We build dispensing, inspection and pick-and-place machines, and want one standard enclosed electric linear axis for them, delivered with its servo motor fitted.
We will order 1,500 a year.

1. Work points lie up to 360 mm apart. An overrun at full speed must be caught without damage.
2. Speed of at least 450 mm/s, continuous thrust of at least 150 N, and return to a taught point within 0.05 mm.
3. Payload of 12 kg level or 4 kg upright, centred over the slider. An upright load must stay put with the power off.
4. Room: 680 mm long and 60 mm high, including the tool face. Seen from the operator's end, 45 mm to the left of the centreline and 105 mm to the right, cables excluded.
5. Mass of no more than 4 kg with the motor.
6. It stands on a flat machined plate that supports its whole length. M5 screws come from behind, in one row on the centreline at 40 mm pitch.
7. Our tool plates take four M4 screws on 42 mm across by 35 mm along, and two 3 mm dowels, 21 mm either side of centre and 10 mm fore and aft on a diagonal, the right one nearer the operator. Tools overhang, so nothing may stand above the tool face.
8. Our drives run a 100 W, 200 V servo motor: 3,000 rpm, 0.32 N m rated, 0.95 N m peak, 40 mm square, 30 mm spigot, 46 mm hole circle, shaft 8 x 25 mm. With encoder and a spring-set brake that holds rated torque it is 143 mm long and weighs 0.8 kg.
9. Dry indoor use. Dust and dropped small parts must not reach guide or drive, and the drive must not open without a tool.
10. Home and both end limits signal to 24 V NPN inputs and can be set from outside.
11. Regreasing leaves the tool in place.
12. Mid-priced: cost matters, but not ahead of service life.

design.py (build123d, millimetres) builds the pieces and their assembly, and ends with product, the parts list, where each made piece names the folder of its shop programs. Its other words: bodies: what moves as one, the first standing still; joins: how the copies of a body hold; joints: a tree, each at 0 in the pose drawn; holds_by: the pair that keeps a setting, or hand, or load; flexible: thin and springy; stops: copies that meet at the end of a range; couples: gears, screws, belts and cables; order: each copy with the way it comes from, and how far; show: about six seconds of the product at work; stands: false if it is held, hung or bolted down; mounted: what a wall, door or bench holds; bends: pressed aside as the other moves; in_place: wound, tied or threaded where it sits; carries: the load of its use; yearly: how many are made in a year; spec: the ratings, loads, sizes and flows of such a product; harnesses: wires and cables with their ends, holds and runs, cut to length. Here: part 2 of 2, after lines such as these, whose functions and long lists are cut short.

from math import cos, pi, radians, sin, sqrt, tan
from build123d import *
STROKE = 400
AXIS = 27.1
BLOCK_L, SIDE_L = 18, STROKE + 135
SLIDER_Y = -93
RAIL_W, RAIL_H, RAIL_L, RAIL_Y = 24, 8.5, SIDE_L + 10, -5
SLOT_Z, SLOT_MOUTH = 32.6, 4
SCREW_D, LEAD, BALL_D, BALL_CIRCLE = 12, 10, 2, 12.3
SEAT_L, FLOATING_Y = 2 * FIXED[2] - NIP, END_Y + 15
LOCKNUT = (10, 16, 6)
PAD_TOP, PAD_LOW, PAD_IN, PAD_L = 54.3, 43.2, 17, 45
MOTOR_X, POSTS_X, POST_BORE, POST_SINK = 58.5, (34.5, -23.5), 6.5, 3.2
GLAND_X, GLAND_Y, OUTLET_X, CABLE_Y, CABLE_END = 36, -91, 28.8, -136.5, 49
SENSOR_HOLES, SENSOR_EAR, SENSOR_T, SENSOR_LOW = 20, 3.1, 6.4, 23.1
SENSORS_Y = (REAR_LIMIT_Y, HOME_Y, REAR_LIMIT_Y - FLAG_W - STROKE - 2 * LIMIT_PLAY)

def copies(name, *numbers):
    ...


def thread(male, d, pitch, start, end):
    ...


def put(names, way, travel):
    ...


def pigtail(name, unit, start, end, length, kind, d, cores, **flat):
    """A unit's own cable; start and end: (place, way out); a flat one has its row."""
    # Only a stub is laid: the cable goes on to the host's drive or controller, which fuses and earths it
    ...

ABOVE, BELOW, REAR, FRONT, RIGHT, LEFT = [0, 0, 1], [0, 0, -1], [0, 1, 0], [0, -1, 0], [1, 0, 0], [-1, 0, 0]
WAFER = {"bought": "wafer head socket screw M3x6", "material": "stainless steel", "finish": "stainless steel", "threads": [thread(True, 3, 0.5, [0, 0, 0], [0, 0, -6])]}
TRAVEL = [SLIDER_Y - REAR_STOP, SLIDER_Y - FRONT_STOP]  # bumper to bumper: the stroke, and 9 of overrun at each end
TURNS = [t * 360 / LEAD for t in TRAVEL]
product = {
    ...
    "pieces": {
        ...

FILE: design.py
        "Shaft seal": {"bought": "radial shaft seal G 13 x 19 x 3, NBR", "material": "rubber NBR", "finish": "black rubber"},
        "Grease nipple": {"bought": "flush press-in grease nipple 4 x 4 with ball valve", "material": "brass", "finish": "nickel"},
        "Floating bearing inner ring": {"bought": "BEARING 698"},
        "Floating bearing outer ring": {"bought": "BEARING 698"},
        "Sensor": {"bought": "slotted photo sensor, 5 mm slot, NPN, 5-24 V 15 mA", "material": "PBT", "finish": "#6e6e66 plastic", "grams": 4},
        "Magnet strip": {"bought": "flexible ferrite magnet strip 2.5 x 1", "material": "bonded ferrite", "finish": "black plastic", "grams": 5},
        "Locknut": {"bought": "square bearing locknut M10x1, 16 x 6, with brass-padded lock screw", "material": "steel", "finish": "blackened steel",
                    "threads": [thread(False, 10, 1, [0, 0, 0], [0, 0, LOCKNUT[2]])]},  # its lock screw is left undrawn
        "Clip": {"bought": "DIN6799 7"},
        "Slot nut": {"bought": "square thin nut DIN 562 M3", "material": "steel", "finish": "zinc steel", "threads": [thread(False, 3, 0.5, [0, 0, 0], [0, 0, 1.8])]},
        # Screws in metal are locked: by a nylon patch at the ABS cover, by medium thread locker elsewhere
        "Rail screw": {"bought": "ISO4762 M4x10"},
        "Plate screw": {"bought": "ISO4762 M4x14"},
        "Plate washer": {"bought": "small washer ISO 7092 for M4", "material": "steel", "finish": "zinc steel"},
        "Motor screw": {"bought": "small head socket screw M4x12", "material": "stainless steel", "finish": "stainless steel",
                        "threads": [thread(True, 4, 0.7, [0, 0, 0], [0, 0, -12])]},
        "Post screw": {"bought": "ISO4762 M3x12", "finish": "stainless steel"},
        "Nut screw": {"bought": "ISO4762 M3x12"},
        "Slider screw": {"bought": "ISO4762 M3x25"},
        "Retainer screw": {"bought": "ISO7380 M3x12"},
        "Sensor screw": {"bought": "ISO7380 M3x6", "finish": "zinc steel"},
        "Cover screw": {"bought": "ISO7380 M4x8", "finish": "stainless steel"},
        "Hub screw": {"bought": "ISO4762 M2.5x10"},
        "Slider cover screw": {"bought": "ISO4762 M2x6"},
        "Cap screw": {"bought": "thread-forming pan head screw for plastics 3 x 20", "material": "steel", "finish": "zinc steel",
                      "threads": [thread(True, 3, -1.34, [0, 0, 0], [0, 0, -20])]},
        "Side screw": WAFER,
        "Clamp screw": WAFER,
        "Flag screw": WAFER},
    "bodies": {
        "frame": ["Rail-1"],
        "slider": ["Guide block-1", "Slider-1", *copies("Slider screw", 1, 2, 3, 4), "Ball nut-1", *copies("Nut screw", 1, 2, 3, 4),
                   "Grease nipple-1", "Strip shoe-1", "Slider cover-1", *copies("Slider cover screw", 1, 2), "Flag-1", "Flag screw-1"],
        "screw": ["Ball screw-1", *copies("Fixed bearing inner ring", 1, 2), "Floating bearing inner ring-1", "Clip-1", "Spacer-1", "Locknut-1",
                  "Screw pulley-1", "Hub screw-1"],
        "rotor": ["Motor shaft-1", "Motor pulley-1", "Hub screw-2"]},
    "joins": [["Magnet strip-1", "Side cover-1", "glue"], ["Magnet strip-2", "Side cover-2", "glue"],
              *[[f"Bumper-{n}", block, "press"] for n, block in enumerate(["Bearing block-1"] * 2 + ["Front block-1"] * 2, 1)],
              ["Shaft seal-1", "Bearing block-1", "press"], ["Shaft seal-2", "Retainer-1", "press"], ["Grease nipple-1", "Slider-1", "press"],
              ["Screw pulley-1", "Ball screw-1", "clamp"], ["Motor pulley-1", "Motor shaft-1", "clamp"],
              ["Strip shoe-1", "Slider-1", "rests"], ["Slider cover-1", "Slider-1", "snap"]],
    "joints": [
        {"name": "motor", "type": "hinge", "on": "frame", "moves": "rotor", "at": [MOTOR_X, 0, AXIS], "axis": REAR, "range": TURNS,
         "holds_by": ["Motor-1", "Motor shaft-1"]},
        {"name": "screw", "type": "hinge", "on": "frame", "moves": "screw", "at": [0, -SEAT_L / 2, AXIS], "axis": REAR},
        {"name": "stroke", "type": "slide", "on": "frame", "moves": "slider", "at": [0, SLIDER_Y, RAIL_H], "axis": FRONT, "range": TRAVEL}],
    "couples": [{"follows": "screw", "drive": "motor", "between": ["Screw pulley-1", "Motor pulley-1"], "belt": "Belt-1"},
                {"follows": "stroke", "drive": "screw", "ratio": LEAD / 360, "between": ["Ball nut-1", "Ball screw-1"]}],
    "stops": [{"joint": "stroke", "at": TRAVEL[0], "between": ["Ball nut-1", "Bumper-1"]},
              {"joint": "stroke", "at": TRAVEL[1], "between": ["Slider-1", "Bumper-3"]}],
    "bends": [["Dust strip-1", "Strip shoe-1"], ["Dust strip-1", "Slider cover-1"]],
    # The nut's screws are tightened only once the bearings are in, and the plate's while a force gauge pulls the belt tight
    "order": [
        put(["Rail-1", "Guide block-1"], ABOVE, 20),
        {"group": "slider", "steps": [put(["Slider-1"], ABOVE, 20), put(["Grease nipple-1"], RIGHT, 10)]},
        put(["@slider"], ABOVE, 20),
        put(copies("Slider screw", 1, 2, 3, 4), ABOVE, 45),
        put(["Ball screw-1", "Ball nut-1"], REAR, 560),
        put(copies("Nut screw", 1, 2, 3, 4), REAR, 20),
        {"group": "rear end", "steps": [put(["Bearing block-1"], ABOVE, 20), put(copies("Bumper", 1, 2), FRONT, 10), put(["Shaft seal-1"], REAR, 20)]},
        put(["@rear end"], REAR, 75),
        put(copies("Rail screw", 1, 2, 3, 4), BELOW, 20),
        put(["Fixed bearing inner ring-1", "Fixed bearing outer ring-1"], REAR, 45),
        put(["Fixed bearing inner ring-2", "Fixed bearing outer ring-2"], REAR, 45),
        put(["Spacer-1"], REAR, 40),
        {"group": "retainer", "steps": [put(["Retainer-1"], ABOVE, 20), put(["Shaft seal-2"], REAR, 10)]},
        put(["@retainer"], REAR, 40),
        put(copies("Retainer screw", 1, 2, 3, 4), REAR, 15),
        put(["Locknut-1"], REAR, 30),
        put(["Floating bearing inner ring-1", "Floating bearing outer ring-1"], FRONT, 20),
        put(["Clip-1"], ABOVE, 15),
        {"group": "front end", "steps": [put(["Front block-1"], ABOVE, 20), put(["Front cap-1"], FRONT, 10),
                                         put(copies("Cap screw", 1, 2), REAR, 30), put(copies("Bumper", 3, 4), REAR, 10)]},
        put(["@front end"], FRONT, 35),
        put(copies("Rail screw", 5, 6, 7, 8), BELOW, 20),
        {"group": "right side", "steps": [put(["Side cover-1"], ABOVE, 20), put(["Magnet strip-1"], ABOVE, 5)]},
        put(["@right side"], RIGHT, 20),
        put(copies("Side screw", 1, 2), RIGHT, 10),
        {"group": "left side", "steps": [put(["Side cover-2"], ABOVE, 20), put(["Magnet strip-2"], ABOVE, 5),
                                         *[put([nut], REAR, SIDE_L) for nut in copies("Slot nut", 6, 5, 4, 3, 2, 1)]]},
        put(["@left side"], LEFT, 20),
        put(copies("Side screw", 3, 4), LEFT, 10),
        put(["Strip shoe-1"], ABOVE, 15),
        put(["Dust strip-1"], ABOVE, 20),
        put(["Slider cover-1"], ABOVE, 15),  # it forms the wave, so the strip is clamped at the length that it needs
        put(["Slider cover screw-1"], RIGHT, 20),
        put(["Slider cover screw-2"], LEFT, 20),
        put(copies("Strip clamp", 1, 2), ABOVE, 15),
        put(copies("Clamp screw", 1, 2, 3, 4), ABOVE, 20),
        put(copies("Sensor", 1, 2, 3), LEFT, 10),
        put(copies("Sensor screw", 1, 2, 3, 4, 5, 6), LEFT, 20),
        put(["Flag-1"], ABOVE, 15),
        put(["Flag screw-1"], ABOVE, 10),
        {"group": "plate", "steps": [put(["Pulley plate-1"], ABOVE, 20), put(copies("Post", 1, 2), REAR, 10), put(copies("Post screw", 1, 2), FRONT, 20)]},
        put(["@plate"], REAR, 30),
        put(copies("Plate washer", 1, 2, 3, 4), REAR, 10),
        put(copies("Plate screw", 1, 2, 3, 4), REAR, 20),
        {"group": "motor", "steps": [put(["Motor-1", "Motor shaft-1"], ABOVE, 20), put(["Motor pulley-1"], REAR, 30), put(["Hub screw-2"], ABOVE, 20)]},
        {"put": ["@motor"], "path": [[0, -30, 0], [60, 0, 0]]},
        {"put": ["Motor screw-1"], "path": [[0, -15, 0], [0, 0, 20]]},
        {"put": ["Motor screw-2"], "path": [[0, -15, 0], [20, 0, 0]]},
        {"group": "belt", "steps": [put(["Screw pulley-1"], ABOVE, 20), {"put": ["Belt-1"], "in_place": "wound"}]},  # looped between the flanges
        put(["@belt"], REAR, 40),
        put(["Hub screw-1"], ABOVE, 30),
        put(["Pulley cover-1"], REAR, 40),
        put(copies("Cover screw", 1, 2), REAR, 15)],
    "harnesses": [
        pigtail("Motor power", "Motor-1", ([MOTOR_X + GLAND_X, GLAND_Y, AXIS], RIGHT), ([MOTOR_X + GLAND_X + 5, GLAND_Y, AXIS], LEFT), 5,
                "6x0.75 screened 600 V ETFE cable", 6.8,  # as thick as its cores need
                [("U", "red", 0.9), ("V", "white", 0.9), ("W", "black", 0.9), ("PE", "green-yellow", 0), ("BRAKE+", "brown", 0.3), ("BRAKE-", "blue", 0.3)]),
        pigtail("Encoder", "Motor-1", ([MOTOR_X + OUTLET_X, CABLE_Y, AXIS], RIGHT), ([MOTOR_X + CABLE_END, CABLE_Y, AXIS], LEFT), CABLE_END - OUTLET_X,
                "4x0.25 screened cable", 6.8, [("+5V", "red", 0.1), ("GND", "black", 0.1), ("DATA+", "blue", 0.02), ("DATA-", "white", 0.02)]),
        *[pigtail(f"{name} sensor", f"Sensor-{n}", ([-32, y, SLOT_Z - SENSOR_LOW], BELOW), ([-32, y + 8, 1], FRONT), 13.5, "ribbon 3-way", 1,
                  [("+24V", "brown", 0.02), ("0V", "blue", 0.07), (name.upper(), "black", 0.05)], row=RIGHT)
          for n, (name, y) in enumerate(zip(("Rear", "Home", "Front"), SENSORS_Y), 1)]],
    "show": [{"move": {"motor": (STROKE - 4) * 360 / LEAD}, "seconds": 2.5}, {"move": {"motor": STROKE / 2 * 360 / LEAD}, "seconds": 1.5},
             {"move": {"motor": 0}, "seconds": 2}],
    "carries": [{"on": ["Slider-1"], "newtons": 150}],
    "stands": False,
    "mounted": ["Rail-1"],
    "spec": {"size": [133.3, 608.2, 54.3], "grams": 3300, "volts": 200, "watts": 100,
             "work": [{"drive": "motor", "by": "motor", "out": "stroke", "travel": STROKE, "newtons": 170, "rated": 320}],
             # Thrust and torque at the motor's peak
             "loads": [{"on": "Slider-1", "newtons": 510, "way": FRONT, "at": [0, SLIDER_Y, PAD_TOP]}, {"joint": "motor", "newton_metres": 0.95}],
             "mates": [["Pulley plate-1", "servo 40 input"], ["Slider-1", "M4"], ["Rail-1", "M5"]]}}
